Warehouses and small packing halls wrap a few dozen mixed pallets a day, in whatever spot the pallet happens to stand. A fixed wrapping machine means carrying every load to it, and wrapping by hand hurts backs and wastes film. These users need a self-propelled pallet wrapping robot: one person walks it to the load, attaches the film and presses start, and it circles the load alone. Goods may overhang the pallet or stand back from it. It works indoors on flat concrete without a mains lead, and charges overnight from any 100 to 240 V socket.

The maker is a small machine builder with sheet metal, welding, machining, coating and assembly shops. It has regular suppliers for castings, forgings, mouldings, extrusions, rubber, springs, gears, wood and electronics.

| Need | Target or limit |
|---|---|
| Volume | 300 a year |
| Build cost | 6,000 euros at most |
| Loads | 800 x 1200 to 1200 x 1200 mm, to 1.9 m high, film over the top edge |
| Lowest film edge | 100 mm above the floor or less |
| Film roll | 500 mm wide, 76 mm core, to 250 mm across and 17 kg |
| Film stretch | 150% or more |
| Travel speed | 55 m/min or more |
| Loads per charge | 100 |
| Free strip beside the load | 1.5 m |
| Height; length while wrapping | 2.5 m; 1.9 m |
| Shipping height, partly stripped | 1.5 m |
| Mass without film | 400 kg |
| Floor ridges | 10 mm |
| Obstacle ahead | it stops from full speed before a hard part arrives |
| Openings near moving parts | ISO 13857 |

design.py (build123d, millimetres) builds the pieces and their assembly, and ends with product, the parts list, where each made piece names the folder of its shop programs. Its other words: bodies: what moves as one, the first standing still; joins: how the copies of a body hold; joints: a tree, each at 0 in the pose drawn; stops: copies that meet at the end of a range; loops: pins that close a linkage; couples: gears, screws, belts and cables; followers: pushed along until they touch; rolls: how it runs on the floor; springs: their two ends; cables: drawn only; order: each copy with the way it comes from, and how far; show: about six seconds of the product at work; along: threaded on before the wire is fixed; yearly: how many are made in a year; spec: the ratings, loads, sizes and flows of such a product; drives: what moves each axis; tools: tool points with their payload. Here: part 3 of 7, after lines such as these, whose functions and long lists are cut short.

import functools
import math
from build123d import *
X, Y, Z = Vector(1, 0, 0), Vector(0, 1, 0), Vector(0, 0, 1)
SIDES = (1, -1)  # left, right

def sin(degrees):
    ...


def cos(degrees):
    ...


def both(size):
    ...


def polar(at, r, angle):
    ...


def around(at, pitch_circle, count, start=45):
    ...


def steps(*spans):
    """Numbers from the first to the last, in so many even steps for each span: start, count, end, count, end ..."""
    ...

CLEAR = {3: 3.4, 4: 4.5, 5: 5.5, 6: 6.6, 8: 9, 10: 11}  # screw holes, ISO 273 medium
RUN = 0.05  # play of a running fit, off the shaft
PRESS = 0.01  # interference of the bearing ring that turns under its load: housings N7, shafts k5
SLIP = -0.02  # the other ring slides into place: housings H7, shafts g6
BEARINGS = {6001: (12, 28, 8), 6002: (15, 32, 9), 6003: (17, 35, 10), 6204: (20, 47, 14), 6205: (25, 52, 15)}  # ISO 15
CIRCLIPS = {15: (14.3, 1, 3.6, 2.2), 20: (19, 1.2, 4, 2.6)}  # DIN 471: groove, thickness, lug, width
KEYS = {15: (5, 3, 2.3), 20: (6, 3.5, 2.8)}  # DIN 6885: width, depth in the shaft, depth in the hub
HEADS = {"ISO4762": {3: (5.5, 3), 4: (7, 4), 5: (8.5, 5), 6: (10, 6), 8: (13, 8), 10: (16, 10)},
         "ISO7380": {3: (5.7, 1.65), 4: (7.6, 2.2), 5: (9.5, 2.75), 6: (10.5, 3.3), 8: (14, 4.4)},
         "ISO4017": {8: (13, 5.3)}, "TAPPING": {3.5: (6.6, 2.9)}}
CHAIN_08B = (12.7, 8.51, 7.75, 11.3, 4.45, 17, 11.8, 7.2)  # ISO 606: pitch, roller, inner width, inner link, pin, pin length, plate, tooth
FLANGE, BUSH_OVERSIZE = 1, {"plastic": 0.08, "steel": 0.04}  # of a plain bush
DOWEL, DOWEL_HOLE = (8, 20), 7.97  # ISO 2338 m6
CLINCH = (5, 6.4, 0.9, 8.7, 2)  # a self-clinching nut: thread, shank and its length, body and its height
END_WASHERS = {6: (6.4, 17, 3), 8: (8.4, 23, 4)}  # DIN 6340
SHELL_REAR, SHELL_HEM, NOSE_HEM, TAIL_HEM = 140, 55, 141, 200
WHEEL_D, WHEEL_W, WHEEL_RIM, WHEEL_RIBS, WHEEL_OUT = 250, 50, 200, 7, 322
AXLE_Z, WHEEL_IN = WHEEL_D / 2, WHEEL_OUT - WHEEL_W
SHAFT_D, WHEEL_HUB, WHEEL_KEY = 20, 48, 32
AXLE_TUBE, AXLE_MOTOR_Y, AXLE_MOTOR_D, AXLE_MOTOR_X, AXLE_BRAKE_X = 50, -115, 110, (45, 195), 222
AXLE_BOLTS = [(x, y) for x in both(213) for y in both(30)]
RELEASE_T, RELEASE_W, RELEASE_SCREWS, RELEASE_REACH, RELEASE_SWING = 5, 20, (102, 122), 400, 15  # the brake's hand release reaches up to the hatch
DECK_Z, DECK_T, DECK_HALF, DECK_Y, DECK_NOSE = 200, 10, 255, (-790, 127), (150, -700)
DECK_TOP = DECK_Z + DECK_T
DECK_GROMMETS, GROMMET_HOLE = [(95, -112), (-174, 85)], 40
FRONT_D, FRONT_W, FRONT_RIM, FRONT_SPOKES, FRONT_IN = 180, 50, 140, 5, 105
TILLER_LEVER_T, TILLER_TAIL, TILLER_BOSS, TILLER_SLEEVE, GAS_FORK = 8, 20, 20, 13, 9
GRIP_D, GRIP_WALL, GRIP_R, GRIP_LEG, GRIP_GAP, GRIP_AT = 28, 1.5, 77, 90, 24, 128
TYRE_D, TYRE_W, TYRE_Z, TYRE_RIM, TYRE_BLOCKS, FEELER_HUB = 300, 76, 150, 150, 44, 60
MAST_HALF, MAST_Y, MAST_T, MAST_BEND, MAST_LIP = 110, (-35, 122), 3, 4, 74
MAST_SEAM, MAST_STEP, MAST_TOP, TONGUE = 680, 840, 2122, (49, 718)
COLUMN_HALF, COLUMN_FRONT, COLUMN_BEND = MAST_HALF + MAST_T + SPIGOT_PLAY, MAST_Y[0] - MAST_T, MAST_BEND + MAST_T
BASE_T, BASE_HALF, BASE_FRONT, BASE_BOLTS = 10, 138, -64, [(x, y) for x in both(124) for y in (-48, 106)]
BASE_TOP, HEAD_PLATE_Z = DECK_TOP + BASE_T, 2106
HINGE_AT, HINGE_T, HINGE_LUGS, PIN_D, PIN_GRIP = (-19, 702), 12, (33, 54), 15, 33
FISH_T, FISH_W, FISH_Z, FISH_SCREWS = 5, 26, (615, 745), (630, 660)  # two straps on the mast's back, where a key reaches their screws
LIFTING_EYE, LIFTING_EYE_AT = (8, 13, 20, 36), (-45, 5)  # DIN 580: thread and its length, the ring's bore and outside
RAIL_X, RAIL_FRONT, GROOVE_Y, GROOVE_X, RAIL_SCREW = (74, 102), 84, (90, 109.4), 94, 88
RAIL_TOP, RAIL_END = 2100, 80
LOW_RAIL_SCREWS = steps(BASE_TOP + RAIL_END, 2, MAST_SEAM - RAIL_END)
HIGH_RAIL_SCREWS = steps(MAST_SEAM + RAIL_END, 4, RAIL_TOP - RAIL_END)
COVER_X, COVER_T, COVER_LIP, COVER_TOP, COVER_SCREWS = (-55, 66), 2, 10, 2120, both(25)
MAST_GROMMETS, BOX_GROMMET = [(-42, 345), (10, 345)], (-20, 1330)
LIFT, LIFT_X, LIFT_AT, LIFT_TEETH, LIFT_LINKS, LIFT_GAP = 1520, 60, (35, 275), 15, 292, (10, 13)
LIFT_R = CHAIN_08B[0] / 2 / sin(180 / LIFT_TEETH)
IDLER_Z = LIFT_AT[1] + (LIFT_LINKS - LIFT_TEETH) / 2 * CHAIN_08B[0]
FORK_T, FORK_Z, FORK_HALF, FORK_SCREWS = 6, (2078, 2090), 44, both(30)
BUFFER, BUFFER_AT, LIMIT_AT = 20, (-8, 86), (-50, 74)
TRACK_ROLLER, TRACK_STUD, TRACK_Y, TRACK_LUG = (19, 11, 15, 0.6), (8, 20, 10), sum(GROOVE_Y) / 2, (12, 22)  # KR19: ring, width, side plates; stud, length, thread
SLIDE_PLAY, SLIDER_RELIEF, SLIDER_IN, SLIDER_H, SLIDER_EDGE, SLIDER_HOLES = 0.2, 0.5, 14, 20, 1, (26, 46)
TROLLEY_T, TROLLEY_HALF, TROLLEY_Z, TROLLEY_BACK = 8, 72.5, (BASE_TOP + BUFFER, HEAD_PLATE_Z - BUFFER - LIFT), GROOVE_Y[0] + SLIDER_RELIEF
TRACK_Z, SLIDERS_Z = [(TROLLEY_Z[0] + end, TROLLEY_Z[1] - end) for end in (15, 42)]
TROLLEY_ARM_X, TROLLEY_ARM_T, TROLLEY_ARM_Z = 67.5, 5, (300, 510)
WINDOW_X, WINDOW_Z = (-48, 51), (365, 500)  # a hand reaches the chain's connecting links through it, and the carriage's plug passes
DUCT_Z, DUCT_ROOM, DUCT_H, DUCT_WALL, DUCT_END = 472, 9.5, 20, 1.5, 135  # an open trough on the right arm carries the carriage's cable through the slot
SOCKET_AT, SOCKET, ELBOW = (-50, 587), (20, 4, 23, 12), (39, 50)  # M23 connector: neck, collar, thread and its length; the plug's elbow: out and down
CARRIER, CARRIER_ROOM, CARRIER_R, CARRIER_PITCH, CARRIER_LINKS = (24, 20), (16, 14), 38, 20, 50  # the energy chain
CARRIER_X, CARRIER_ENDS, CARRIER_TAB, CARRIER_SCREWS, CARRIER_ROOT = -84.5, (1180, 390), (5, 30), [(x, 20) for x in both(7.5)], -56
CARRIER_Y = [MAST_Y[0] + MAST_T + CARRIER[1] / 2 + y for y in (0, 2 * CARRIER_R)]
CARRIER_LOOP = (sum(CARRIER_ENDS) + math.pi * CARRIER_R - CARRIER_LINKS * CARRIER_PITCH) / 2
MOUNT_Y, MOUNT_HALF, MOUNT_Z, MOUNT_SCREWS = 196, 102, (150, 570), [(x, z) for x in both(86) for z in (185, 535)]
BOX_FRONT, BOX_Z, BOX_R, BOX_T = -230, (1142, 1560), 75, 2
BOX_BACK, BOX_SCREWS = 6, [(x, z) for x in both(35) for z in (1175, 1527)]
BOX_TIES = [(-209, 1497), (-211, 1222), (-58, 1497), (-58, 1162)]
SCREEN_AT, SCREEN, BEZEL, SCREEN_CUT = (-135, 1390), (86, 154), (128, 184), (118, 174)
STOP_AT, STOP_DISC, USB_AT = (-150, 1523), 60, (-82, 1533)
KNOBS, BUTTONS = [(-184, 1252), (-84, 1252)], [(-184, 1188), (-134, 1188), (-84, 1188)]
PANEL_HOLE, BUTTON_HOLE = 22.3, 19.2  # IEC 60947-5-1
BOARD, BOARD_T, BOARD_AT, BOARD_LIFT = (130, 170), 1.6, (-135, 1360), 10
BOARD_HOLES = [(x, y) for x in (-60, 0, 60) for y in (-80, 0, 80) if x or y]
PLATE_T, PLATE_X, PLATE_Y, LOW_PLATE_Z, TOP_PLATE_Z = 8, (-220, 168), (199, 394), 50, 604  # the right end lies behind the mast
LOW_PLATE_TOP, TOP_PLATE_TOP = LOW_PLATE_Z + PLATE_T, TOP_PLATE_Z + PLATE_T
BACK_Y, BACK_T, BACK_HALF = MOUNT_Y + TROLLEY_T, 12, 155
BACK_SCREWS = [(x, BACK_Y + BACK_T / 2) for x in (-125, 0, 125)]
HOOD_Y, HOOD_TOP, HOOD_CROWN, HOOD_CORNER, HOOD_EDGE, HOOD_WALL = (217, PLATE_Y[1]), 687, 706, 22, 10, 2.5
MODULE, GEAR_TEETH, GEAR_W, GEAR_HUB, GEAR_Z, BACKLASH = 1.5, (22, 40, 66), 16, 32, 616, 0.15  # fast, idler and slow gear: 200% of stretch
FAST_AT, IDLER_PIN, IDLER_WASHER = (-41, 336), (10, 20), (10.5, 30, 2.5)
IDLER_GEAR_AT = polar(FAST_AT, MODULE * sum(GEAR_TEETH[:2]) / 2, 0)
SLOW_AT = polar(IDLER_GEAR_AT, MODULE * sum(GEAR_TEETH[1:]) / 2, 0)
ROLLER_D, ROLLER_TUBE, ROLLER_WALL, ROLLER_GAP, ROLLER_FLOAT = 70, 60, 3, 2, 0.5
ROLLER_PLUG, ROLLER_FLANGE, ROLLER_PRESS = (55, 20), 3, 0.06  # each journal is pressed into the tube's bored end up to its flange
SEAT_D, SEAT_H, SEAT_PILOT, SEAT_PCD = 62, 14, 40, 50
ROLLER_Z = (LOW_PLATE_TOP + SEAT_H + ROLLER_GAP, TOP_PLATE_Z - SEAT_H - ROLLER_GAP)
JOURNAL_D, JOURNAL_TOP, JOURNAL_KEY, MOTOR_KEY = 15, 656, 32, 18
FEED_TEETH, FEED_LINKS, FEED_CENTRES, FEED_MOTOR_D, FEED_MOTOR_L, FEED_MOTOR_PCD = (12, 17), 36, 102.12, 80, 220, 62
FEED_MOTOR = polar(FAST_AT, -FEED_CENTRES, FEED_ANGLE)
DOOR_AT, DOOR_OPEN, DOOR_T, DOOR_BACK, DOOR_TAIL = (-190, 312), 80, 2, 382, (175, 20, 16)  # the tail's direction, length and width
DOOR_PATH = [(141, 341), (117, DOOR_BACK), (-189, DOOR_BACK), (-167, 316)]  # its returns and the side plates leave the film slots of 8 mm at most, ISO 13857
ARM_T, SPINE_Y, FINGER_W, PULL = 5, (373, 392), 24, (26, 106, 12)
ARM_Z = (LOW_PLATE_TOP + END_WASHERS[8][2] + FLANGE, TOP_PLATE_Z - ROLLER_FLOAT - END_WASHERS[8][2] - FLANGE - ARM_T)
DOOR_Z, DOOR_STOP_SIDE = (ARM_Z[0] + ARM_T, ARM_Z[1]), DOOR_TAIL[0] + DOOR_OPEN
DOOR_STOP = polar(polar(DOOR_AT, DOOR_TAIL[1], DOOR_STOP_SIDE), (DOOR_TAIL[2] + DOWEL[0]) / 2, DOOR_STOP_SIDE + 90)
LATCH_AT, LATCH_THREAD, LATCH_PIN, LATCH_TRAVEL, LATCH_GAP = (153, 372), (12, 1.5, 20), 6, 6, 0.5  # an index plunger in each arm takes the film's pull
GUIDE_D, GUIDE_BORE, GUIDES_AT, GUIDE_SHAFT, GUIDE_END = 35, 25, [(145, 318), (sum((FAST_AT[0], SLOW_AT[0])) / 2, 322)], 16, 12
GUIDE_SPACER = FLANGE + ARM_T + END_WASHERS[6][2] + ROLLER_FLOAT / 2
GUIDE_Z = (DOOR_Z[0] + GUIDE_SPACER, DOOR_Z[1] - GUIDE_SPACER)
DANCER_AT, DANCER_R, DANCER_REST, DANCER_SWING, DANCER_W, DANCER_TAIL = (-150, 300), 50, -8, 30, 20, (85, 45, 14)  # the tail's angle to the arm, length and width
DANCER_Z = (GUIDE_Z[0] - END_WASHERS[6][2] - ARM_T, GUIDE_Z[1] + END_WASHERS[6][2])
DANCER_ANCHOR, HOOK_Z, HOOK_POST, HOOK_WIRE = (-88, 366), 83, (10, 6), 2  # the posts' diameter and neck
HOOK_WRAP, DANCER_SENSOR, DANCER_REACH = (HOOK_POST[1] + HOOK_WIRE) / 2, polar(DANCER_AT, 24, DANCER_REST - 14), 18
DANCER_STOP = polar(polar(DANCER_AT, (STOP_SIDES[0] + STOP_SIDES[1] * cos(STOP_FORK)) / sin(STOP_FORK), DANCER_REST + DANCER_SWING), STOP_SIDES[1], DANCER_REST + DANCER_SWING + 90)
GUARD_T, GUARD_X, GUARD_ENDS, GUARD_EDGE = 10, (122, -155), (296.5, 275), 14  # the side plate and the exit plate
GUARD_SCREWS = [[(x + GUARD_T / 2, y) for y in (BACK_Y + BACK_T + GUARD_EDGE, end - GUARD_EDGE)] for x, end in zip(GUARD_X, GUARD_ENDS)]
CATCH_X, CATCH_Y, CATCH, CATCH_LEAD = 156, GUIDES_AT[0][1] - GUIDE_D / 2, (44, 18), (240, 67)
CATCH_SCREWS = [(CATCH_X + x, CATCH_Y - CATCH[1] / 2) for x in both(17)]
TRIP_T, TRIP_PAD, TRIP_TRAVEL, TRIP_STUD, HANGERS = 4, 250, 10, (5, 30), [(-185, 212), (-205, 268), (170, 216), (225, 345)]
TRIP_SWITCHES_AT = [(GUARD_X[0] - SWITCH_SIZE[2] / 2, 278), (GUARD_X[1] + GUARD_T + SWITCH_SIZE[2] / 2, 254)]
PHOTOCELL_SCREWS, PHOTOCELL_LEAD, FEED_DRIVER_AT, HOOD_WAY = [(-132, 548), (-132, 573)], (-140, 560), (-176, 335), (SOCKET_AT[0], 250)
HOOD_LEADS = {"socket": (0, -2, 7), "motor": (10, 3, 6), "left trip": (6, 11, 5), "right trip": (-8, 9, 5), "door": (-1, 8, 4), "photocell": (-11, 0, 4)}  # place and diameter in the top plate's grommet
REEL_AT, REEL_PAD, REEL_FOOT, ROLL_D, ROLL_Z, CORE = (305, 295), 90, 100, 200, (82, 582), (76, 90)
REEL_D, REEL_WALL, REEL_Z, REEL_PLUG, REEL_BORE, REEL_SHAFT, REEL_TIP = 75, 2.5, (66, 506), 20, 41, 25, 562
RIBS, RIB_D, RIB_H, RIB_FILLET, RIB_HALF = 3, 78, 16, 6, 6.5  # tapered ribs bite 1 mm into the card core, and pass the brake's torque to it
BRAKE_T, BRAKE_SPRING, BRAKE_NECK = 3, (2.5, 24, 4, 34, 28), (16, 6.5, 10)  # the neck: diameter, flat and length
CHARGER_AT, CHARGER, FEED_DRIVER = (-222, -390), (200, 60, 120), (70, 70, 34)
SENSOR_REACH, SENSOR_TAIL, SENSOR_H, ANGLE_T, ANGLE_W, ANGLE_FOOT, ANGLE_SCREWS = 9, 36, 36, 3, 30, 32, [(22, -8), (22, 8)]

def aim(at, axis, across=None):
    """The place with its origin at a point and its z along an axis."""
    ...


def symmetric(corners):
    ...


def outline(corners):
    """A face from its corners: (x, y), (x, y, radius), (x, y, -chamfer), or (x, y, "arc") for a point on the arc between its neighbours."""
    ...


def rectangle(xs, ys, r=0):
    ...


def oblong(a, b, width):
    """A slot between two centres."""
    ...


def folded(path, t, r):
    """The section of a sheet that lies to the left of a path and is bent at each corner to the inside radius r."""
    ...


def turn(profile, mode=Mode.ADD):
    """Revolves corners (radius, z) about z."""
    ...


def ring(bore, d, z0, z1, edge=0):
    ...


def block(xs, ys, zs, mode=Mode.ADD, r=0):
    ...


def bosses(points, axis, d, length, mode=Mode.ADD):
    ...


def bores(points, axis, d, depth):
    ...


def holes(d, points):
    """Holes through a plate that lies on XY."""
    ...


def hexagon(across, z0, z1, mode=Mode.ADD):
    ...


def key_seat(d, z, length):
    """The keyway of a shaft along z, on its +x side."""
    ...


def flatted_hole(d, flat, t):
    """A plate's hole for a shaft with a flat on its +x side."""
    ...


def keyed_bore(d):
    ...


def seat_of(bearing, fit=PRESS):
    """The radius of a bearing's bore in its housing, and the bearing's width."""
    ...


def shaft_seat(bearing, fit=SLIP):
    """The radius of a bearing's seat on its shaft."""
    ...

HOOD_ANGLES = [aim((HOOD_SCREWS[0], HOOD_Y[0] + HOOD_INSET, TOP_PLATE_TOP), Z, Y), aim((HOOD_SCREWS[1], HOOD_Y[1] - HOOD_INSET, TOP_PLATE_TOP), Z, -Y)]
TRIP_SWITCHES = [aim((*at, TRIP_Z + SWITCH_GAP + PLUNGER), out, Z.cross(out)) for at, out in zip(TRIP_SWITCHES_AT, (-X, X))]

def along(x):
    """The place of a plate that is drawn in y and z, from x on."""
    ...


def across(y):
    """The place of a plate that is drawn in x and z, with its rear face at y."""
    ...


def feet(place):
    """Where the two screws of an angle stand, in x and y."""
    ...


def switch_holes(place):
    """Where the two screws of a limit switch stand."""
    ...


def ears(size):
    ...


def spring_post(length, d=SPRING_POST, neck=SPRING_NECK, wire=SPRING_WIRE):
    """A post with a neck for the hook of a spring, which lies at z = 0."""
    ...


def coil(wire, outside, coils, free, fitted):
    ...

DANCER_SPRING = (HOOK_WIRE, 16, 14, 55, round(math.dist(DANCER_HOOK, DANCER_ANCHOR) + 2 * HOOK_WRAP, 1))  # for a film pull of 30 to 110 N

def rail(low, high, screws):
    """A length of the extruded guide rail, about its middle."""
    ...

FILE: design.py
def make_low_rail():
    with BuildPart() as low:
        rail(BASE_TOP, MAST_SEAM, LOW_RAIL_SCREWS)
        rear, middle = MAST_Y[1] - MAST_T, (BASE_TOP + MAST_SEAM) / 2
        bores([(RAIL_SCREW, rear, z) for at in FISH_SCREWS for z in both(at - middle)], -Y, 6, rear - GROOVE_Y[1])  # at both ends, so that it serves either side
    return low.part


def make_high_rail():
    with BuildPart() as high:
        rail(MAST_SEAM, RAIL_TOP, HIGH_RAIL_SCREWS)
    return high.part


def make_mast_cover():
    """A length of extruded channel."""
    face, (right, left) = MAST_Y[1] + COVER_T, COVER_X
    with BuildPart() as cover:
        with BuildSketch(Plane.XY.offset(DECK_TOP)):
            add(outline([(right, face - COVER_LIP), (right, face, -1), (left, face, -1), (left, face - COVER_LIP)]))
            add(rectangle((right + COVER_T, left - COVER_T), (face - COVER_LIP, MAST_Y[1])), mode=Mode.SUBTRACT)
        extrude(amount=COVER_TOP - DECK_TOP)
        bores([(x, MAST_Y[1], z + BASE_T / 2) for x in COVER_SCREWS for z in (DECK_TOP, HEAD_PLATE_Z)], Y, CLEAR[5], COVER_T)
    return cover.part


# ======== Lift
def make_idler_cheek():
    with BuildPart() as cheek:
        extrude(outline(symmetric([(16, -20, 12), (FORK_HALF - 6, FORK_Z[0] - IDLER_Z)])), FORK_T)
        holes(PIN_D + 0.1, [(0, 0)])
    return cheek.part


def make_idler_bridge():
    with BuildPart() as bridge:
        extrude(rectangle(both(PIN_GRIP / 2 + 6), both(FORK_HALF), 4), FORK_Z[1] - FORK_Z[0])
        holes(8, [(0, y) for y in FORK_SCREWS])
    return bridge.part


def make_idler_spacer():
    with BuildPart() as spacer:
        ring(PIN_D + 0.1, 20, 0, (PIN_GRIP - BEARINGS[6002][2]) / 2 - FORK_T, 0.3)
    return spacer.part


def make_trolley_plate():
    with BuildPart() as plate:
        extrude(rectangle(both(TROLLEY_HALF), TROLLEY_Z, 5), TROLLEY_T)
        holes(6, [(s * x, z) for s in SIDES for x in SLIDER_HOLES for z in SLIDERS_Z])
        (right, left), (low, high), way = WINDOW_X, WINDOW_Z, DUCT_Z - 8
        extrude(outline([(right, low, 12), (left, low, 12), (left, high, 12), (-TROLLEY_ARM_X, high, 4), (-TROLLEY_ARM_X, way, 4), (right, way, 8)]), TROLLEY_T, mode=Mode.SUBTRACT)
    return plate.part


def make_trolley_arm():
    (low, high), free = TROLLEY_ARM_Z, SHELL_REAR + 10
    with BuildPart() as arm:
        extrude(outline([(TROLLEY_BACK, low), (free, low, 20), (MOUNT_Y, MOUNT_Z[0] + 60), (MOUNT_Y, high), (TROLLEY_BACK, high)]), TROLLEY_ARM_T)
    return arm.part


def make_cable_duct():
    with BuildPart() as duct:
        side = DUCT_ROOM + DUCT_WALL - TROLLEY_ARM_X
        extrude(across(DUCT_END) * folded([(-TROLLEY_ARM_X, DUCT_Z), (side, DUCT_Z), (side, DUCT_Z + DUCT_H)], DUCT_WALL, DUCT_WALL), DUCT_END - TROLLEY_BACK - 4, dir=-Y)
    return duct.part


def make_carrier_angle():
    face, low = CARRIER_Y[1] + CARRIER[1] / 2, CARRIER_ENDS[1] + 10
    with BuildPart() as bracket:
        extrude(Plane.XY.offset(low) * folded([(CARRIER_X - CARRIER[0] / 2, face), (CARRIER_ROOT, face), (CARRIER_ROOT, TROLLEY_BACK - TROLLEY_T)], ANGLE_T, MAST_BEND), CARRIER_TAB[1] - 5)
        bores([(CARRIER_X + x, face, CARRIER_ENDS[1] + z) for x, z in CARRIER_SCREWS], Y, 3, ANGLE_T)
    return bracket.part


def make_mount_plate():
    with BuildPart() as plate:
        extrude(rectangle(both(MOUNT_HALF), MOUNT_Z, 10), TROLLEY_T)
        block(both(TROLLEY_ARM_X - 12), (MOUNT_Z[0] + 50, MOUNT_Z[1] - 90), (0, TROLLEY_T), Mode.SUBTRACT, 15)
        holes(CLEAR[8], MOUNT_SCREWS)
    return plate.part

def make_chain_anchor():
    """It takes the place of three links: the chain's two ends are pinned to it."""
    y, (low, high), root = LIFT_AT[0] + LIFT_R, [LIFT_AT[1] + k * CHAIN_08B[0] for k in LIFT_GAP], TROLLEY_BACK - TROLLEY_T
    with BuildPart() as anchor:
        extrude(outline([(root, low - 25), (root, high + 25), (y + 8, high + 25), (y + 8, high + 6.4), (y - 7, high + 6.4, 5), (y - 7, low - 6.4, 5), (y + 8, low - 6.4), (y + 8, low - 25)]), DECK_T)
        holes(4.5, [(y, low), (y, high)])
    return anchor.part


def make_roller_lug():
    half = TRACK_LUG[1] / 2
    with BuildPart() as lug:
        extrude(outline([(TROLLEY_BACK - TRACK_Y, -half), (half, -half, 6), (half, half, 6), (TROLLEY_BACK - TRACK_Y, half)]), TRACK_LUG[0])
        holes(TRACK_STUD[0], [(0, 0)])
    return lug.part


def make_slider():
    tip = GROOVE_X - SLIDE_PLAY
    with BuildPart() as slider:
        extrude(outline([(SLIDER_IN, -SLIDER_H / 2, 3), (tip, -SLIDER_H / 2, -3), (tip, SLIDER_H / 2, -3), (SLIDER_IN, SLIDER_H / 2, 3)]), GROOVE_Y[1] - GROOVE_Y[0] - 2 * SLIDER_RELIEF)
        chamfer([edge for face in slider.faces().filter_by(Axis.Z) for edge in face.edges()], SLIDER_EDGE)  # leads it over the rails' joint
        holes(CLEAR[6], [(x, 0) for x in SLIDER_HOLES])
    return slider.part


# ======== Control box
def box_face(inset):
    front, low, high, r = BOX_FRONT + inset, BOX_Z[0] + inset, BOX_Z[1] - inset, BOX_R - inset
    return outline([(COLUMN_FRONT, low), (COLUMN_FRONT, high), (front, high, r), (front, low, r)])


def make_box_wrap():
    with BuildPart() as wrap:
        extrude(Plane.YZ * folded([(COLUMN_FRONT, BOX_Z[1]), (BOX_FRONT, BOX_Z[1]), (BOX_FRONT, BOX_Z[0]), (COLUMN_FRONT, BOX_Z[0])], BOX_T, BOX_R - BOX_T), MAST_HALF, both=True)
    return wrap.part


def make_box_side():
    with BuildPart() as side:
        extrude(box_face(BOX_T), BOX_T)
        holes(CLEAR[5], BOX_TIES)
        holes(4.2, [(BOARD_AT[0] + x, BOARD_AT[1] + y) for x, y in BOARD_HOLES])
    return side.part


def make_box_back():
    with BuildPart() as back:
        extrude(rectangle(both(MAST_HALF - BOX_T), (BOX_Z[0] + BOX_T, BOX_Z[1] - BOX_T)), BOX_BACK)
        holes(6, BOX_SCREWS)
        holes(GROMMET_HOLE + 16, [BOX_GROMMET])
        extrude(oblong(*[(CARRIER_X + x, CARRIER_ENDS[0] + z) for x, z in CARRIER_SCREWS], 10), BOX_BACK, mode=Mode.SUBTRACT)  # clears the energy chain's screws
    return back.part


def make_fascia():
    with BuildPart() as panel:
        extrude(box_face(BOX_T + 0.4), BOX_T)
        with BuildSketch():
            with Locations(SCREEN_AT):
                RectangleRounded(*SCREEN_CUT, 2)
        extrude(amount=BOX_T, mode=Mode.SUBTRACT)
        holes(PANEL_HOLE, [STOP_AT, *KNOBS])
        holes(BUTTON_HOLE, [USB_AT, *BUTTONS])
    return panel.part


def make_box_tie():
    length = 2 * (MAST_HALF - BOX_T) - 1
    with BuildPart() as tie:
        hexagon(10, 0, length)
        bores([(0, 0, 0)], Z, 5, 13)
        bores([(0, 0, length)], -Z, 5, 13)
    return tie.part


def make_control_board():
    with BuildPart() as board:
        extrude(rectangle(both(BOARD[0] / 2), both(BOARD[1] / 2)), BOARD_T)
        holes(3.2, BOARD_HOLES)
    return board.part


# ======== Film carriage
def roller_holes():
    """What the two plates of the carriage share."""
    holes(SEAT_PILOT + 0.3, [FAST_AT, SLOW_AT])
    holes(CLEAR[5], [p for at in (FAST_AT, SLOW_AT) for p in around(at, SEAT_PCD, 3, 90)])
    holes(CLEAR[6], BACK_SCREWS)
    holes(CLEAR[5], sum(GUARD_SCREWS, []))
    holes(DOWEL_HOLE, [DOOR_AT])
    holes(LATCH_PIN + 0.2, [LATCH_AT])


def carriage_floor(pad, wrap=70):
    """The carriage's plan with a round pad under the reel, whose rim runs to the angle wrap on both sides."""
    (right, left), (front, rear), r = PLATE_X, PLATE_Y, pad / 2
    return outline([(right, front, 10), (left, front, 40), polar(REEL_AT, r, -wrap), (*polar(REEL_AT, r, 0), "arc"), polar(REEL_AT, r, wrap), (left, rear, 40), (right, rear, HOOD_CORNER)])


def make_trip_plate():
    with BuildPart() as plate:
        extrude(carriage_floor(TRIP_PAD, 105), TRIP_T)
        holes(END_WASHERS[8][1] + 3, [REEL_AT])  # clears the reel's bolt
    return plate.part


def make_low_plate():
    with BuildPart() as plate:
        extrude(carriage_floor(REEL_PAD), PLATE_T)
        roller_holes()
        holes(BEARINGS[6204][0] + 0.2, [REEL_AT])
        holes(DOWEL_HOLE, [DOOR_STOP])
        holes(4, CATCH_SCREWS)
        holes(TRIP_STUD[0] + 1, HANGERS)
        holes(11, TRIP_SWITCHES_AT)  # for the plungers
    return plate.part


def make_top_plate():
    (right, left), (front, rear) = PLATE_X, PLATE_Y
    with BuildPart() as plate:
        extrude(outline([(left, front, 10), (left, rear, HOOD_CORNER), (right, rear, HOOD_CORNER), (right, front, 10)]), PLATE_T)
        roller_holes()
        holes(SEAT_PILOT + 0.3, [FEED_MOTOR])
        holes(CLEAR[5], around(FEED_MOTOR, FEED_MOTOR_PCD, 4))
        holes(8, [IDLER_GEAR_AT])
        holes(12, [DANCER_SENSOR])  # M12 x 1
        holes(5, [*feet(HOOD_ANGLES[0]), *feet(HOOD_ANGLES[1])])
        holes(4, [(FEED_DRIVER_AT[0], FEED_DRIVER_AT[1] + y) for y, _ in ears(FEED_DRIVER)])
        holes(GROMMET_HOLE, [HOOD_WAY])
    return plate.part


def make_back_plate():
    with BuildPart() as plate:
        extrude(rectangle(both(BACK_HALF), (LOW_PLATE_TOP, TOP_PLATE_Z)), BACK_T)
        holes(8, MOUNT_SCREWS)
        holes(4, PHOTOCELL_SCREWS)
        holes(CLEAR[6], [PHOTOCELL_LEAD])
        holes(SOCKET[0] + 0.4, [SOCKET_AT])
        bores([(x, LOW_PLATE_TOP, BACK_T / 2) for x, _ in BACK_SCREWS], Y, 6, 16)
        bores([(x, TOP_PLATE_Z, BACK_T / 2) for x, _ in BACK_SCREWS], -Y, 6, 16)
    return plate.part


def guard(k):
    """A plate that shuts one side of the carriage, from the back plate to a guide roller, and carries a trip switch."""
    extrude(rectangle((BACK_Y + BACK_T, GUARD_ENDS[k]), (LOW_PLATE_TOP, TOP_PLATE_Z)), GUARD_T)
    holes(4, [(p.Y, p.Z) for p in switch_holes(TRIP_SWITCHES[k])])
    bores([(y, LOW_PLATE_TOP, GUARD_T / 2) for _, y in GUARD_SCREWS[k]], Y, 5, 12)
    bores([(y, TOP_PLATE_Z, GUARD_T / 2) for _, y in GUARD_SCREWS[k]], -Y, 5, 12)


def make_side_plate():
    with BuildPart() as plate:
        guard(0)
        holes(CLEAR[6], [CATCH_LEAD])
    return plate.part


def make_exit_plate():
    with BuildPart() as plate:
        guard(1)
    return plate.part


def make_bearing_seat():
    (seat, width), neck = seat_of(6003, SLIP), BEARINGS[6003][1] / 2 - 2.5
    with BuildPart() as housing:
        turn([(neck, -4), (SEAT_PILOT / 2, -4, -0.5), (SEAT_PILOT / 2, 0), (SEAT_D / 2, 0, -0.5), (SEAT_D / 2, SEAT_H, -1), (seat, SEAT_H, -0.5),
              (seat, SEAT_H - width), (neck, SEAT_H - width)])
        holes(5, around((0, 0), SEAT_PCD, 3, 90))
    return housing.part


def make_roller_tube():
    r, seat, deep, length = ROLLER_TUBE / 2, ROLLER_PLUG[0] / 2, ROLLER_PLUG[1] + 1, ROLLER_Z[1] - ROLLER_Z[0] - 2 * ROLLER_FLANGE
    with BuildPart() as tube:
        turn([(seat, 0, -0.5), (r, 0), (r, length), (seat, length, -0.5), (seat, length - deep), (r - ROLLER_WALL, length - deep), (r - ROLLER_WALL, deep), (seat, deep)])
    return tube.part


def journal(shoulder, *end):
    """The plug of a roller's tube, with its flange, shoulder and bearing seat."""
    plug, r, root = (ROLLER_PLUG[0] + ROLLER_PRESS) / 2, ROLLER_TUBE / 2, -ROLLER_FLANGE - ROLLER_PLUG[1]
    turn([(0, root), (plug, root, -1), (plug, -ROLLER_FLANGE), (r, -ROLLER_FLANGE), (r, 0, -0.5), (11, 0), (11, shoulder), (shaft_seat(6003, PRESS), shoulder), *end, (0, end[-1][1])])


def make_low_journal():
    with BuildPart() as low:
        journal(ROLLER_GAP, (shaft_seat(6003, PRESS), ROLLER_GAP + BEARINGS[6003][2] + 1, -0.8))
    return low.part


def make_drive_journal():
    shoulder, top, r = GEAR_Z - ROLLER_Z[1], JOURNAL_TOP - 1 - ROLLER_Z[1], (JOURNAL_D - 0.02) / 2
    with BuildPart() as high:
        journal(ROLLER_GAP - ROLLER_FLOAT, (shaft_seat(6003, PRESS), shoulder, -0.3), (r, shoulder), (r, top, -0.5))
        key_seat(JOURNAL_D, (shoulder + top) / 2, JOURNAL_KEY)
        bores([(0, 0, top)], -Z, 6, 16)
    return high.part


def gear_outline(teeth):
    """Involute teeth of 20 degrees, one of them on +x."""
    pitch = MODULE * teeth / 2
    base, root, tip = pitch * cos(20), pitch - 1.25 * MODULE, pitch + MODULE
    involute = lambda r: math.sqrt((r / base) ** 2 - 1) - math.acos(base / r)
    half = lambda r: math.degrees((math.pi * MODULE - 2 * BACKLASH) / 4 / pitch + involute(pitch) - involute(max(r, base)))
    radii = steps(max(root, base), 4, tip)
    flank = [(root, half(root))] * (root < base) + [(r, half(r), *["arc"] * (k % 2)) for k, r in enumerate(radii)]
    tooth = [(r, -a, *arc) for r, a, *arc in flank] + [(tip, 0, "arc")] + flank[::-1] + [(root, 180 / teeth, "arc")]
    return outline([(*polar((0, 0), r, a + k * 360 / teeth), *arc) for k in range(teeth) for r, a, *arc in tooth])


def gear_bore(d, length):
    r = d / 2
    keyed_bore(d) if d in KEYS else holes(d, [(0, 0)])
    turn([(0, 0), (r + 0.5, 0), (r, 0.5), (r, length - 0.5), (r + 0.5, length), (0, length)], Mode.SUBTRACT)


def make_fast_gear():
    with BuildPart() as gear:
        extrude(gear_outline(GEAR_TEETH[0]), GEAR_W)
        gear_bore(JOURNAL_D, GEAR_W)
    return gear.part


def make_idler_gear():
    with BuildPart() as gear:
        extrude(gear_outline(GEAR_TEETH[1]), GEAR_W)
        gear_bore(IDLER_PIN[0] + 2, GEAR_W)
    return gear.part


def make_slow_gear():
    with BuildPart() as gear:
        extrude(gear_outline(GEAR_TEETH[2]), GEAR_W)
        bosses([(0, 0, GEAR_W)], Z, GEAR_HUB, JOURNAL_TOP - GEAR_Z - GEAR_W)
        gear_bore(JOURNAL_D, JOURNAL_TOP - GEAR_Z)
    return gear.part


GUIDE_SEATS = (GUIDE_Z[0] + BEARINGS[6001][2], GUIDE_Z[1] - BEARINGS[6001][2])


def make_guide_roller():
    (low, high), (seat, _) = GUIDE_Z, seat_of(6001)
    with BuildPart() as roller:
        turn([(seat, low, -0.4), (GUIDE_D / 2, low, -0.5), (GUIDE_D / 2, high, -0.5), (seat, high, -0.4), (seat, GUIDE_SEATS[1]), (GUIDE_BORE / 2, GUIDE_SEATS[1]),
              (GUIDE_BORE / 2, GUIDE_SEATS[0]), (seat, GUIDE_SEATS[0])])
    return roller.part


def make_guide_axle():
    r, seat, low, high = GUIDE_SHAFT / 2, shaft_seat(6001), GUIDE_Z[0] + 0.2, GUIDE_Z[1] - 0.2  # its screws clamp the inner rings
    with BuildPart() as axle:
        turn([(0, low), (seat, low, -0.5), (seat, GUIDE_SEATS[0]), (r, GUIDE_SEATS[0]), (r, GUIDE_SEATS[1]), (seat, GUIDE_SEATS[1]), (seat, high, -0.5), (0, high)])
        bores([(0, 0, low)], Z, 6, 15)
        bores([(0, 0, high)], -Z, 6, 15)
    return axle.part


def make_guide_spacer():
    """It is as wide as the roller, so that no finger passes at the roller's end; its nose bears on the inner ring."""
    bore, nose, r, high = CLEAR[6] / 2, GUIDE_SHAFT / 2, GUIDE_D / 2, GUIDE_SPACER
    with BuildPart() as spacer:
        turn([(bore, 0), (r, 0, -0.5), (r, high - 2, -0.5), (nose, high - 2), (nose, high, -0.3), (bore, high)])
    return spacer.part


def make_dancer_pivot():
    bore, r, high = 6.1 / 2, (GUIDE_END - RUN) / 2, DANCER_Z[0] - ARM_Z[0] + ROLLER_FLOAT
    with BuildPart() as pivot:
        turn([(bore, 0), (r, 0, -0.3), (r, high, -0.3), (bore, high)])
    return pivot.part


def make_dancer_arm():
    angle, length, width = DANCER_TAIL
    hook = polar((0, 0), length, angle)
    with BuildPart() as arm:
        with BuildSketch():
            add(oblong((0, 0), (DANCER_R, 0), DANCER_W))
            add(oblong((0, 0), hook, width))
            Circle(GUIDE_D / 2)
        extrude(amount=ARM_T)
        holes(6.1, [(0, 0), (DANCER_R, 0)])
        holes(5, [hook])
    return arm.part


def make_hook_post(seat):
    """A bought post for a spring's hook, screwed into an arm whose top lies at the height seat."""
    with BuildPart() as post:
        spring_post(HOOK_Z - seat, *HOOK_POST, HOOK_WIRE)
        bosses([(0, 0, seat - HOOK_Z)], -Z, 5, ARM_T)
        hexagon(3, 1, 4, Mode.SUBTRACT)
    return post.part


def make_dancer_spring():
    with BuildPart() as spring:
        coil(*DANCER_SPRING)
    return spring.part


def pull_outline(grow=0):
    width, length, _ = PULL
    return oblong(*[(0, y) for y in both((length - width) / 2)], width + 2 * grow)


def make_door():
    low, high = DOOR_Z
    with BuildPart() as door:
        extrude(Plane.XY.offset(low) * folded(DOOR_PATH, DOOR_T, DOOR_T), high - low)
        extrude(across(DOOR_BACK) * Pos(GUIDES_AT[1][0], (low + high) / 2) * pull_outline(), DOOR_T, mode=Mode.SUBTRACT)
    return door.part


def make_door_arm():
    """A comb, whose fingers carry the guide rollers in between the stretch rollers."""
    (front, rear), (entry, middle), half, (way, length, width) = SPINE_Y, GUIDES_AT, FINGER_W / 2, DOOR_TAIL
    right, left = DOOR_AT[0] - half, LATCH_AT[0] + half + 2
    with BuildPart() as arm:
        with BuildSketch():
            add(outline([(right, rear, 15), (right, DOOR_AT[1]), DOOR_AT, DANCER_AT, polar(DANCER_AT, half, -30), (*polar(DANCER_STOP, half, -30), 30), (*polar(DANCER_ANCHOR, half, -50), 20), (FAST_AT[0] - 15, front, 20),
                         (middle[0] - half, front, half), (middle[0] - half, middle[1]), (middle[0] + half, middle[1]), (middle[0] + half, front, half), (SLOW_AT[0] + 25, front, 20),
                         (entry[0] - half, entry[1] + half, 20), (entry[0] - half, entry[1]), (entry[0] + half, entry[1]), (left, front - half, 20), (left, rear, 18)]))
            add(oblong(DOOR_AT, DANCER_AT, FINGER_W))
            add(oblong(DOOR_AT, polar(DOOR_AT, length, way), width))  # the tail meets a dowel when the door is open
            with Locations(*GUIDES_AT, DANCER_AT):
                Circle(GUIDE_D / 2)
        extrude(amount=ARM_T)
        holes(DOWEL[0] + 2, [DOOR_AT])
        holes(GUIDE_END + 2, [DANCER_AT])
        holes(CLEAR[6], GUIDES_AT)
        holes(DOWEL_HOLE, [DANCER_STOP])
        holes(5, [DANCER_ANCHOR])
        holes(LATCH_THREAD[0], [LATCH_AT])
    return arm.part


# ======== Reel
REEL_SEATS = (REEL_Z[0] + BEARINGS[6204][2], REEL_Z[1] - BEARINGS[6204][2])
REEL_TUBE_Z, REEL_PLUG_R = (ROLL_Z[0] + RIB_H, REEL_Z[1] - 16), REEL_D / 2 - REEL_WALL - 0.05


def make_reel_spindle():
    r, seat, top, (neck, flat, length) = REEL_SHAFT / 2, shaft_seat(6204), REEL_Z[1], BRAKE_NECK
    with BuildPart() as spindle:
        turn([(0, LOW_PLATE_Z + 1), (seat, LOW_PLATE_Z + 1, -0.8), (seat, REEL_SEATS[0]), (r, REEL_SEATS[0]), (r, REEL_SEATS[1]), (seat, REEL_SEATS[1]), (seat, top, -0.8),
              (neck / 2, top), (neck / 2, top + length, -0.5), (6, top + length), (6, REEL_TIP, -1), (0, REEL_TIP)])  # M12 at the top
        block((flat, r), both(r), (top + 1, top + length), Mode.SUBTRACT)  # keeps the brake disc from turning
        bores([(0, 0, LOW_PLATE_Z + 1)], Z, 8, 22)
    return spindle.part


def make_reel_spacer():
    with BuildPart() as spacer:
        ring(BEARINGS[6204][0] + 0.1, 28, LOW_PLATE_TOP, REEL_Z[0], 0.3)
    return spacer.part


def rib_lands():
    """What is cut away between the ribs: three curved slots."""
    r, slots = REEL_D / 2 + RIB_FILLET, []
    for k in range(RIBS):
        a, b = [180 + k * 360 / RIBS + turn for turn in (RIB_HALF, 360 / RIBS - RIB_HALF)]
        ends = [(*polar(polar((0, 0), r, at), RIB_FILLET, at + out), "arc") for at, out in ((a, -90), (b, 90))]
        inner, outer = [[polar((0, 0), r + s, a), (*polar((0, 0), r + s, (a + b) / 2), "arc"), polar((0, 0), r + s, b)] for s in both(RIB_FILLET)]
        slots.append(outline([*inner, ends[1], *outer[::-1], ends[0]]))
    return slots


def make_reel_foot():
    (seat, _), collar, r = seat_of(6204), REEL_TUBE_Z[0], REEL_FOOT / 2
    with BuildPart() as foot:
        turn([(seat, REEL_Z[0], -0.5), (r, REEL_Z[0], -1), (r, ROLL_Z[0], -1), (RIB_D / 2, ROLL_Z[0]), (REEL_D / 2, collar), (REEL_PLUG_R, collar), (REEL_PLUG_R, collar + REEL_PLUG, -1),
              (REEL_BORE / 2, collar + REEL_PLUG), (REEL_BORE / 2, REEL_SEATS[0]), (seat, REEL_SEATS[0])])
        for land in rib_lands():
            extrude(Plane.XY.offset(ROLL_Z[0]) * land, RIB_H, mode=Mode.SUBTRACT)
    return foot.part


def make_reel_head():
    (seat, _), collar = seat_of(6204), REEL_TUBE_Z[1]
    with BuildPart() as head:
        turn([(REEL_BORE / 2, collar - REEL_PLUG), (REEL_PLUG_R, collar - REEL_PLUG, -1), (REEL_PLUG_R, collar), (REEL_D / 2, collar), (REEL_D / 2, REEL_Z[1], -4), (seat, REEL_Z[1], -0.5),
              (seat, REEL_SEATS[1]), (REEL_BORE / 2, REEL_SEATS[1])])
    return head.part


def make_reel_tube():
    with BuildPart() as tube:
        ring(REEL_D - 2 * REEL_WALL, REEL_D, *REEL_TUBE_Z)
    return tube.part


def make_film_core():
    """The card core, with the dents that the ribs press into it."""
    with BuildPart() as core:
        ring(*CORE, *ROLL_Z)
        add(make_reel_foot(), mode=Mode.SUBTRACT)
    return core.part


def make_brake_disc():
    with BuildPart() as disc:
        ring(0, 66, 0, BRAKE_T)
        flatted_hole(BRAKE_NECK[0] + 0.2, BRAKE_NECK[1] + 0.1, BRAKE_T)
    return disc.part


def make_brake_spring():
    with BuildPart() as spring:
        coil(*BRAKE_SPRING)
    return spring.part


# ======== Standard parts
@functools.cache
def make_screw(kind, d, length):
    head, high = HEADS[kind][d]
    with BuildPart() as screw:
        turn([(0, -length), (d / 2, -length, -0.1 * d), (d / 2, 0), (0, 0)])
        if kind == "ISO4017":
            hexagon(head, 0, high)
        else:
            dome = [(head / 2, 0.2 * high), (0.41 * head, 0.68 * high, "arc"), (0.28 * head, high)]
            turn([(0, 0), (head / 2, 0), *([(head / 2, high, -0.1 * d)] if kind == "ISO4762" else dome), (0, high)])
            hexagon((0.8 if kind == "ISO4762" else 0.6) * d, 0.4 * high, high, Mode.SUBTRACT)
    return screw.part


def make_set_screw(d, length):
    with BuildPart() as screw:
        turn([(0, -length), (d / 2, -length, -0.06 * d), (d / 2, 0), (0, 0)])
        hexagon(d / 2, -0.6 * d, 0, Mode.SUBTRACT)
    return screw.part


@functools.cache
def make_shoulder_screw(d, length, thread, thread_length, head, high):
    with BuildPart() as screw:
        turn([(0, -thread_length), (thread / 2, -thread_length, -0.5), (thread / 2, 0), (d / 2, 0), (d / 2, length), (head / 2, length), (head / 2, length + high, -0.6), (0, length + high)])
        hexagon(d / 2, length + high / 2, length + high, Mode.SUBTRACT)
    return screw.part


def make_lifting_eye():
    d, length, bore, outside = LIFTING_EYE
    with BuildPart() as eye:
        turn([(0, -length), (d / 2, -length, -0.7), (d / 2, 0), (bore / 2, 0), (bore / 2, 2.7), (2.2, 6), (0, 6)])
        with Locations(aim((0, 0, outside / 2), Y, X)):
            Torus((outside + bore) / 4, (outside - bore) / 4 - 0.05)
    return eye.part


@functools.cache
def make_nut(d, flats, high):
    with BuildPart() as nut:
        hexagon(flats, 0, high)
        holes(d, [(0, 0)])
    return nut.part


@functools.cache
def make_ring(bore, d, high):
    """A washer, shim, dowel, threaded rod, lining or sleeve."""
    with BuildPart() as plain:
        ring(bore, d, min(high, 0), max(high, 0))
    return plain.part


@functools.cache
def make_weld_stud(d, length):
    with BuildPart() as stud:
        turn([(0, 0), (d / 2 + 0.75, 0), (d / 2 + 0.75, 1), (d / 2, 1), (d / 2, length, -0.5), (0, length)])
    return stud.part


@functools.cache
def make_clinch_nut():
    d, shank, deep, body, high = CLINCH
    with BuildPart() as nut:
        turn([(d / 2, -deep), (shank / 2, -deep), (shank / 2, 0), (body / 2, 0), (body / 2, high), (d / 2, high)])
    return nut.part


@functools.cache
def make_tube_plug():
    ribs = GRIP_D / 2 - GRIP_WALL + 0.04
    with BuildPart() as plug:
        turn([(ribs - 2, -12), (ribs, -12, -1), (ribs, 0), (GRIP_D / 2, 0), (GRIP_D / 2, 4, 3), (0, 4), (0, 1), (ribs - 2, 1)])
    return plug.part


@functools.cache
def make_inner_ring(number):
    bore, d, width = BEARINGS[number]
    with BuildPart() as inner:
        ring(bore, bore + 0.32 * (d - bore), 0, width, 0.3)
    return inner.part


@functools.cache
def make_outer_ring(number):
    bore, d, width = BEARINGS[number]
    seal, land = bore / 2 + 0.16 * (d - bore) + 0.05, d / 2 - 0.16 * (d - bore)
    with BuildPart() as outer:
        turn([(seal, 0.3), (land, 0.3), (land, 0), (d / 2, 0, -0.3), (d / 2, width, -0.3), (land, width), (land, width - 0.3), (seal, width - 0.3)])
    return outer.part


@functools.cache
def make_track_stud():
    (_, width, plate, side), (d, length, _) = TRACK_ROLLER, TRACK_STUD
    race, top = d / 2 + 1, width + 2 * side
    with BuildPart() as stud:
        turn([(0, -length), (d / 2, -length, -0.8), (d / 2, 0), (plate / 2, 0), (plate / 2, side), (race, side), (race, top - side), (plate / 2, top - side), (plate / 2, top), (0, top)])
        hexagon(d / 2, top - 4, top, Mode.SUBTRACT)
    return stud.part


@functools.cache
def make_track_ring():
    d, width, _, side = TRACK_ROLLER
    with BuildPart() as outer:
        ring(TRACK_STUD[0] + 2 + RUN, d, side + RUN, side + width - RUN, 0.3)
    return outer.part


@functools.cache
def make_circlip(d):
    floor, thickness, lug, width = CIRCLIPS[d]
    with BuildPart() as clip:
        with BuildSketch():
            with Locations((0, 0.2 * width)):
                Circle(floor / 2 + 0.8 * width)
            add(rectangle(both(1.4 * lug), (-floor / 2 - 0.8 * lug, 0), 1))
            Circle(floor / 2, mode=Mode.SUBTRACT)
            add(rectangle(both(0.45 * lug), (-d, 0)), mode=Mode.SUBTRACT)
        extrude(amount=thickness)
    return clip.part


@functools.cache
def make_key(d, length):
    """A parallel key as it lies on the +x side of a shaft along z."""
    width, depth, _ = KEYS[d]
    with BuildPart() as key:
        extrude(Plane.YZ.offset(d / 2 - depth) * oblong(*[(0, z) for z in both((length - width) / 2)], width), width, dir=X)
    return key.part


@functools.cache
def make_bush(bore, length, kind="plastic"):
    with BuildPart() as bush:
        r, seat = bore / 2 + 0.02, (bore + 2 + BUSH_OVERSIZE[kind]) / 2
        turn([(r, FLANGE - length), (seat, FLANGE - length, -0.3), (seat, 0), (bore / 2 + 4, 0), (bore / 2 + 4, FLANGE), (r, FLANGE)])
    return bush.part


@functools.cache
def make_grommet(panel):
    r = GROMMET_HOLE / 2
    with BuildPart() as grommet:
        turn([(r - 3, -2.5, 1), (r + 3, -2.5, 1), (r + 3, 0), (r, 0), (r, panel), (r + 3, panel), (r + 3, panel + 2.5, 1), (r - 3, panel + 2.5, 1)])
    return grommet.part


def make_hood_grommet():
    """Its face is shut but for the leads, and keeps fingers from the gears."""
    with BuildPart() as grommet:
        add(make_grommet(PLATE_T))
        ring(0, GROMMET_HOLE, PLATE_T - 1, PLATE_T + 2.5)
        for x, y, d in HOOD_LEADS.values():
            holes(d + 0.5, [(x, y)])
    return grommet.part


def cable_entry():
    """A rigid plug that snaps into the mast's wall, and keeps fingers from the lift chain."""
    r, face = GROMMET_HOLE / 2, MAST_T + 2.5
    turn([(0, MAST_T), (r - 1.6, MAST_T), (r - 1.6, -3), (r - 0.4, -3), (r + 0.3, -0.6), (r + 0.3, 0), (r - 0.1, 0), (r - 0.1, MAST_T), (r + 3, MAST_T), (r + 3, face, 1), (0, face)])


def make_cable_entry(leads):
    """It is split through its two holes and opens at a hinge, so that cables are laid in with their plugs on."""
    first, second = [Vector(x, y) for x, y, _ in leads]
    with BuildPart() as grommet:
        cable_entry()
        for x, y, d in leads:
            holes(d + 0.5, [(x, y)])
        with Locations(aim(first, Z, (second - first).normalized())):
            Box(GROMMET_HOLE, 0.3, GROMMET_HOLE, align=(Align.MIN, Align.CENTER, Align.CENTER), mode=Mode.SUBTRACT)
    return grommet.part


def make_door_pull():
    deep = PULL[2]
    with BuildPart() as pull:
        extrude(pull_outline(3), 1.5)
        extrude(pull_outline(-0.2), -deep)
        for x in both(PULL[0] / 2 - 0.2):
            block((x - 0.6, x + 0.6), both(12), (-DOOR_T - 2, -DOOR_T))  # barbs
        extrude(Plane.XY.offset(1.5) * pull_outline(-1.7), -deep, mode=Mode.SUBTRACT)
    return pull.part

def carrier_band(high):
    """The energy chain's loop as it hangs with the carriage down, seen from the side."""
    (near, far), (fixed, moving), middle, h = CARRIER_Y, CARRIER_ENDS, sum(CARRIER_Y) / 2, high / 2
    return outline([(near - h, fixed), (near - h, CARRIER_LOOP), (middle, CARRIER_LOOP - CARRIER_R - h, "arc"), (far + h, CARRIER_LOOP), (far + h, moving),
                    (far - h, moving), (far - h, CARRIER_LOOP), (middle, CARRIER_LOOP - CARRIER_R + h, "arc"), (near + h, CARRIER_LOOP), (near + h, fixed)])


def carrier_end(k, hole, foot=0):
    """The bracket at the fixed or the moving end of the energy chain, with its back on the outside of the loop."""
    (width, high), (t, length), y, z, out = CARRIER, CARRIER_TAB, CARRIER_Y[k], CARRIER_ENDS[k], SIDES[1 - k]
    block(both(width / 2), (y - high / 2, y + high / 2), (z, z + 10))
    block(both(CARRIER_ROOM[0] / 2), (y - high / 2, y + high / 2), (z, z + 10), Mode.SUBTRACT)
    block(both(width / 2), sorted((y + out * (high / 2 + foot), y + out * (high / 2 - t))), (z, z + length))
    bores([(x, y + out * (high / 2 + foot), z + up) for x, up in CARRIER_SCREWS], Y * -out, hole, t + foot)


def make_energy_chain():
    with BuildPart() as chain:
        extrude(Plane.YZ * carrier_band(CARRIER[1]), CARRIER[0] / 2, both=True)
        extrude(Plane.YZ * carrier_band(CARRIER_ROOM[1]), CARRIER_ROOM[0] / 2, both=True, mode=Mode.SUBTRACT)
        with Locations(*[(0, 0, z - CARRIER_PITCH / 2) for z in range(CARRIER_ENDS[0], round(CARRIER_LOOP) + CARRIER_PITCH, -CARRIER_PITCH)]):
            Box(CARRIER_ROOM[0], 4 * CARRIER_R, CARRIER_PITCH / 2, mode=Mode.SUBTRACT)  # windows between its crossbars
        carrier_end(0, 3, MAST_T)  # its foot stands the chain clear of the mast's neck
    return chain.part


def make_carrier_end():
    with BuildPart() as end:
        carrier_end(1, CLEAR[3])
    return end.part


def make_buffer():
    with BuildPart() as buffer:
        turn([(0, -9), (3, -9), (3, 0), (BUFFER / 2, 0), (BUFFER / 2, BUFFER, 2), (0, BUFFER)])
    return buffer.part


def chain_pins(chain, teeth, links, centres):
    """The pins of a roller chain round two sprockets on the x axis, clockwise from the top of the first."""
    pitch = chain[0]
    r1, r2 = [pitch / 2 / sin(180 / n) for n in teeth]
    a = math.degrees(math.asin((r1 - r2) / centres))
    run, wrap = centres * cos(a) / pitch, teeth[1] * (0.5 - a / 180)
    return [polar(polar((0, 0), r1, 90 - a), s * pitch, -a) if s < run else
            polar((centres, 0), r2, 90 - a - (s - run) * 360 / teeth[1]) if s < run + wrap else
            polar(polar((centres, 0), r2, a - 90), (run + wrap - s) * pitch, a) if s < 2 * run + wrap else
            polar((0, 0), r1, a - 90 - (s - 2 * run - wrap) * 360 / teeth[0]) for s in range(links)]


def make_chain(chain, pins, left_out=()):
    pitch, roller, inside, over, pin, length, plate, _ = chain
    side, ends = oblong((-pitch / 2, 0), (pitch / 2, 0), plate), both(pitch / 2)
    with BuildPart() as inner:
        for s in SIDES:
            extrude(Plane.XY.offset(s * inside / 2) * side, (over - inside) / 2, dir=Z * s)
        bosses([(x, 0, -inside / 2) for x in ends], Z, roller, inside)
        bores([(x, 0, -over) for x in ends], Z, pin + 0.08, 2 * over)
    with BuildPart() as outer:
        for s in SIDES:
            extrude(Plane.XY.offset(s * (over / 2 + 0.05)) * side, 0.12 * pitch, dir=Z * s)
        bosses([(x, 0, -length / 2) for x in ends], Z, pin, length)
    places = [aim((Vector(*p) + Vector(*q)) / 2, Z, Vector(*q) - Vector(*p)) for p, q in zip(pins, pins[1:] + pins[:1])]
    return Part(Compound([(outer if k % 2 else inner).part.solid().moved(place) for k, place in enumerate(places) if k not in left_out]).wrapped)


def make_sprocket(chain, teeth, hub, hub_z, bore, phase=0):
    """ISO 606 teeth, with a roller's seat at the angle phase."""
    pitch, seat, t = chain[0], 0.505 * chain[1], 70 - 45 / teeth
    r, flank = pitch / 2 / sin(180 / teeth), 0.3 * pitch
    end = (r - seat * cos(t), seat * sin(t))
    tip = (end[0] + flank * sin(t - 6), end[1] + flank * cos(t - 6))
    gap = [(tip[0], -tip[1]), (end[0], -end[1]), (r - seat, 0, "arc"), end, tip]
    with BuildPart() as sprocket:
        extrude(outline([(x * cos(a) - y * sin(a), x * sin(a) + y * cos(a), *arc) for k in range(teeth) for a in [phase + k * 360 / teeth] for x, y, *arc in gap]), chain[7] / 2, both=True)
        bosses([(0, 0, hub_z[0])], Z, hub, hub_z[1] - hub_z[0])
        keyed_bore(bore) if bore in KEYS else bores([(0, 0, -50)], Z, bore, 100)
    return sprocket.part


# ======== Bought units
def make_transaxle_case():
    x, reach = AXLE_MOTOR_X[0], WHEEL_IN - 6
    with BuildPart() as case:
        extrude(along(-x) * outline([(0, -68), (68, 0, "arc"), (0, 68), (AXLE_MOTOR_Y, 58), (AXLE_MOTOR_Y - 58, 0, "arc"), (AXLE_MOTOR_Y, -58)]), 2 * x, dir=X)
        bosses([(-reach, 0, 0)], X, AXLE_TUBE, 2 * reach)
        for s in SIDES:
            block(sorted((s * (AXLE_BOLTS[-1][0] - 17), s * (AXLE_BOLTS[-1][0] + 17))), both(44), (0, DECK_Z - AXLE_Z), r=8)
            bores([(s * reach, 0, 0)], X * -s, 25.1, 70)
        bores([(*p, DECK_Z - AXLE_Z) for p in AXLE_BOLTS], -Z, 10, 24)
    return case.part


def make_traction_motor():
    with BuildPart() as motor:
        ring(0, AXLE_MOTOR_D, *AXLE_MOTOR_X, 4)
    return motor.part


def make_parking_brake():
    with BuildPart() as brake:
        ring(0, 90, AXLE_MOTOR_X[1], AXLE_BRAKE_X, 3)
        bores([(0, 0, AXLE_BRAKE_X)], -Z, 20.1, 12)
    return brake.part


def make_brake_release():
    with BuildPart() as release:
        ring(0, 20, -12, 0)
        ring(0, 50, 0, RELEASE_T)
        block(both(RELEASE_W / 2), (0, RELEASE_SCREWS[1] + 10), (0, RELEASE_T), r=4)
        holes(5, [(0, r) for r in RELEASE_SCREWS])
    return release.part


@functools.cache
def make_half_shaft():
    end = WHEEL_IN + WHEEL_HUB - 1
    with BuildPart() as shaft:
        turn([(0, WHEEL_IN - 75), (12.5, WHEEL_IN - 75), (12.5, WHEEL_IN), (SHAFT_D / 2, WHEEL_IN), (SHAFT_D / 2, end, -1), (0, end)])
        key_seat(SHAFT_D, WHEEL_IN + WHEEL_HUB / 2, WHEEL_KEY)
        bores([(0, 0, end)], -Z, 8, 22)
    return shaft.part


@functools.cache
def make_tyre(rim, d, width):
    with BuildPart() as tyre:
        turn([(rim / 2, 0), (d / 2, 0, 8), (d / 2, width, 8), (rim / 2, width)])
    return tyre.part


@functools.cache
def make_drive_rim():
    r = WHEEL_RIM / 2
    with BuildPart() as rim:
        turn([(0, 0), (24, 0), (27, 24), (r - 8, 24), (r - 6, 1), (r, 1), (r, WHEEL_W - 1), (r - 6, WHEEL_W - 1), (r - 10, 31), (30, 31), (24, WHEEL_HUB), (0, WHEEL_HUB)])
        with PolarLocations(0, WHEEL_RIBS):
            with Locations(((r + 16) / 2, 0, WHEEL_W / 2 + 2)):
                Box(r - 24, 7, WHEEL_W - 16)
        keyed_bore(SHAFT_D)
    return rim.part


@functools.cache
def make_front_rim():
    r, (seat, width) = FRONT_RIM / 2, seat_of(6204)
    pocket = outline([polar((0, 0), 31, -20), polar((0, 0), r - 6, -22), (r - 6, 0, "arc"), polar((0, 0), r - 6, 22), polar((0, 0), 31, 20), (31, 0, "arc")])
    half = [(seat - 3, width), (seat, width), (seat, 0), (29, 0), (31, 5), (r - 7, 5), (r - 4, 1), (r, 1)]
    with BuildPart() as rim:
        turn(half + [(x, FRONT_W - z) for x, z in half[::-1]])
        for z in (0, FRONT_W - 23):
            with BuildSketch(Plane.XY.offset(z)):
                with PolarLocations(0, FRONT_SPOKES):
                    add(pocket)
            extrude(amount=23, mode=Mode.SUBTRACT)
    return rim.part


def make_feeler_tyre():
    r, bead, half = TYRE_D / 2, TYRE_RIM / 2, TYRE_W / 2
    with BuildPart() as tyre:
        turn([(bead, 12 - half), (bead + 36, -half, "arc"), (r - 16, 5 - half), (r - 4, 0, "arc"), (r - 16, half - 5), (bead + 36, half, "arc"), (bead, half - 12)])
        for row, drop in zip(range(-2, 3), (7, 1.5, 0, 1.5, 7)):  # five rows of tread blocks, staggered
            pitch = 360 / TYRE_BLOCKS
            blocks = [polar((0, 0), r - drop - deep, (k + f + row / 2) * pitch) for k in range(TYRE_BLOCKS) for f, deep in ((0, 4), (0.14, 0), (0.86, 0))]
            extrude(Plane.XY.offset(13.5 * row - 5.5) * outline(blocks).make_holes([Wire.make_circle(bead + 30)]), 11, dir=Z)
    return tyre.part


def make_feeler_rim():
    r, (seat, width), hub, lip = TYRE_RIM / 2, seat_of(6204), FEELER_HUB / 2, TYRE_W / 2 - 12
    half = [(seat - 3, hub - width), (seat, hub - width), (seat, hub), (27, hub), (27, 3), (r - 16, 3, 8), (r - 5, lip + 5, 3), (r + 4, lip + 7), (r + 4, lip + 4), (r, lip + 2)]
    with BuildPart() as rim:
        turn(half + [(x, -z, *round_) for x, z, *round_ in half[::-1]])
    return rim.part


def gas_eye(x, way):
    extrude(oblong((x, 0), (x + way * 12, 0), 16), GAS_FORK / 2 - 0.2, both=True)
    bores([(x, 0, -GAS_FORK)], Z, 8.1, 2 * GAS_FORK)
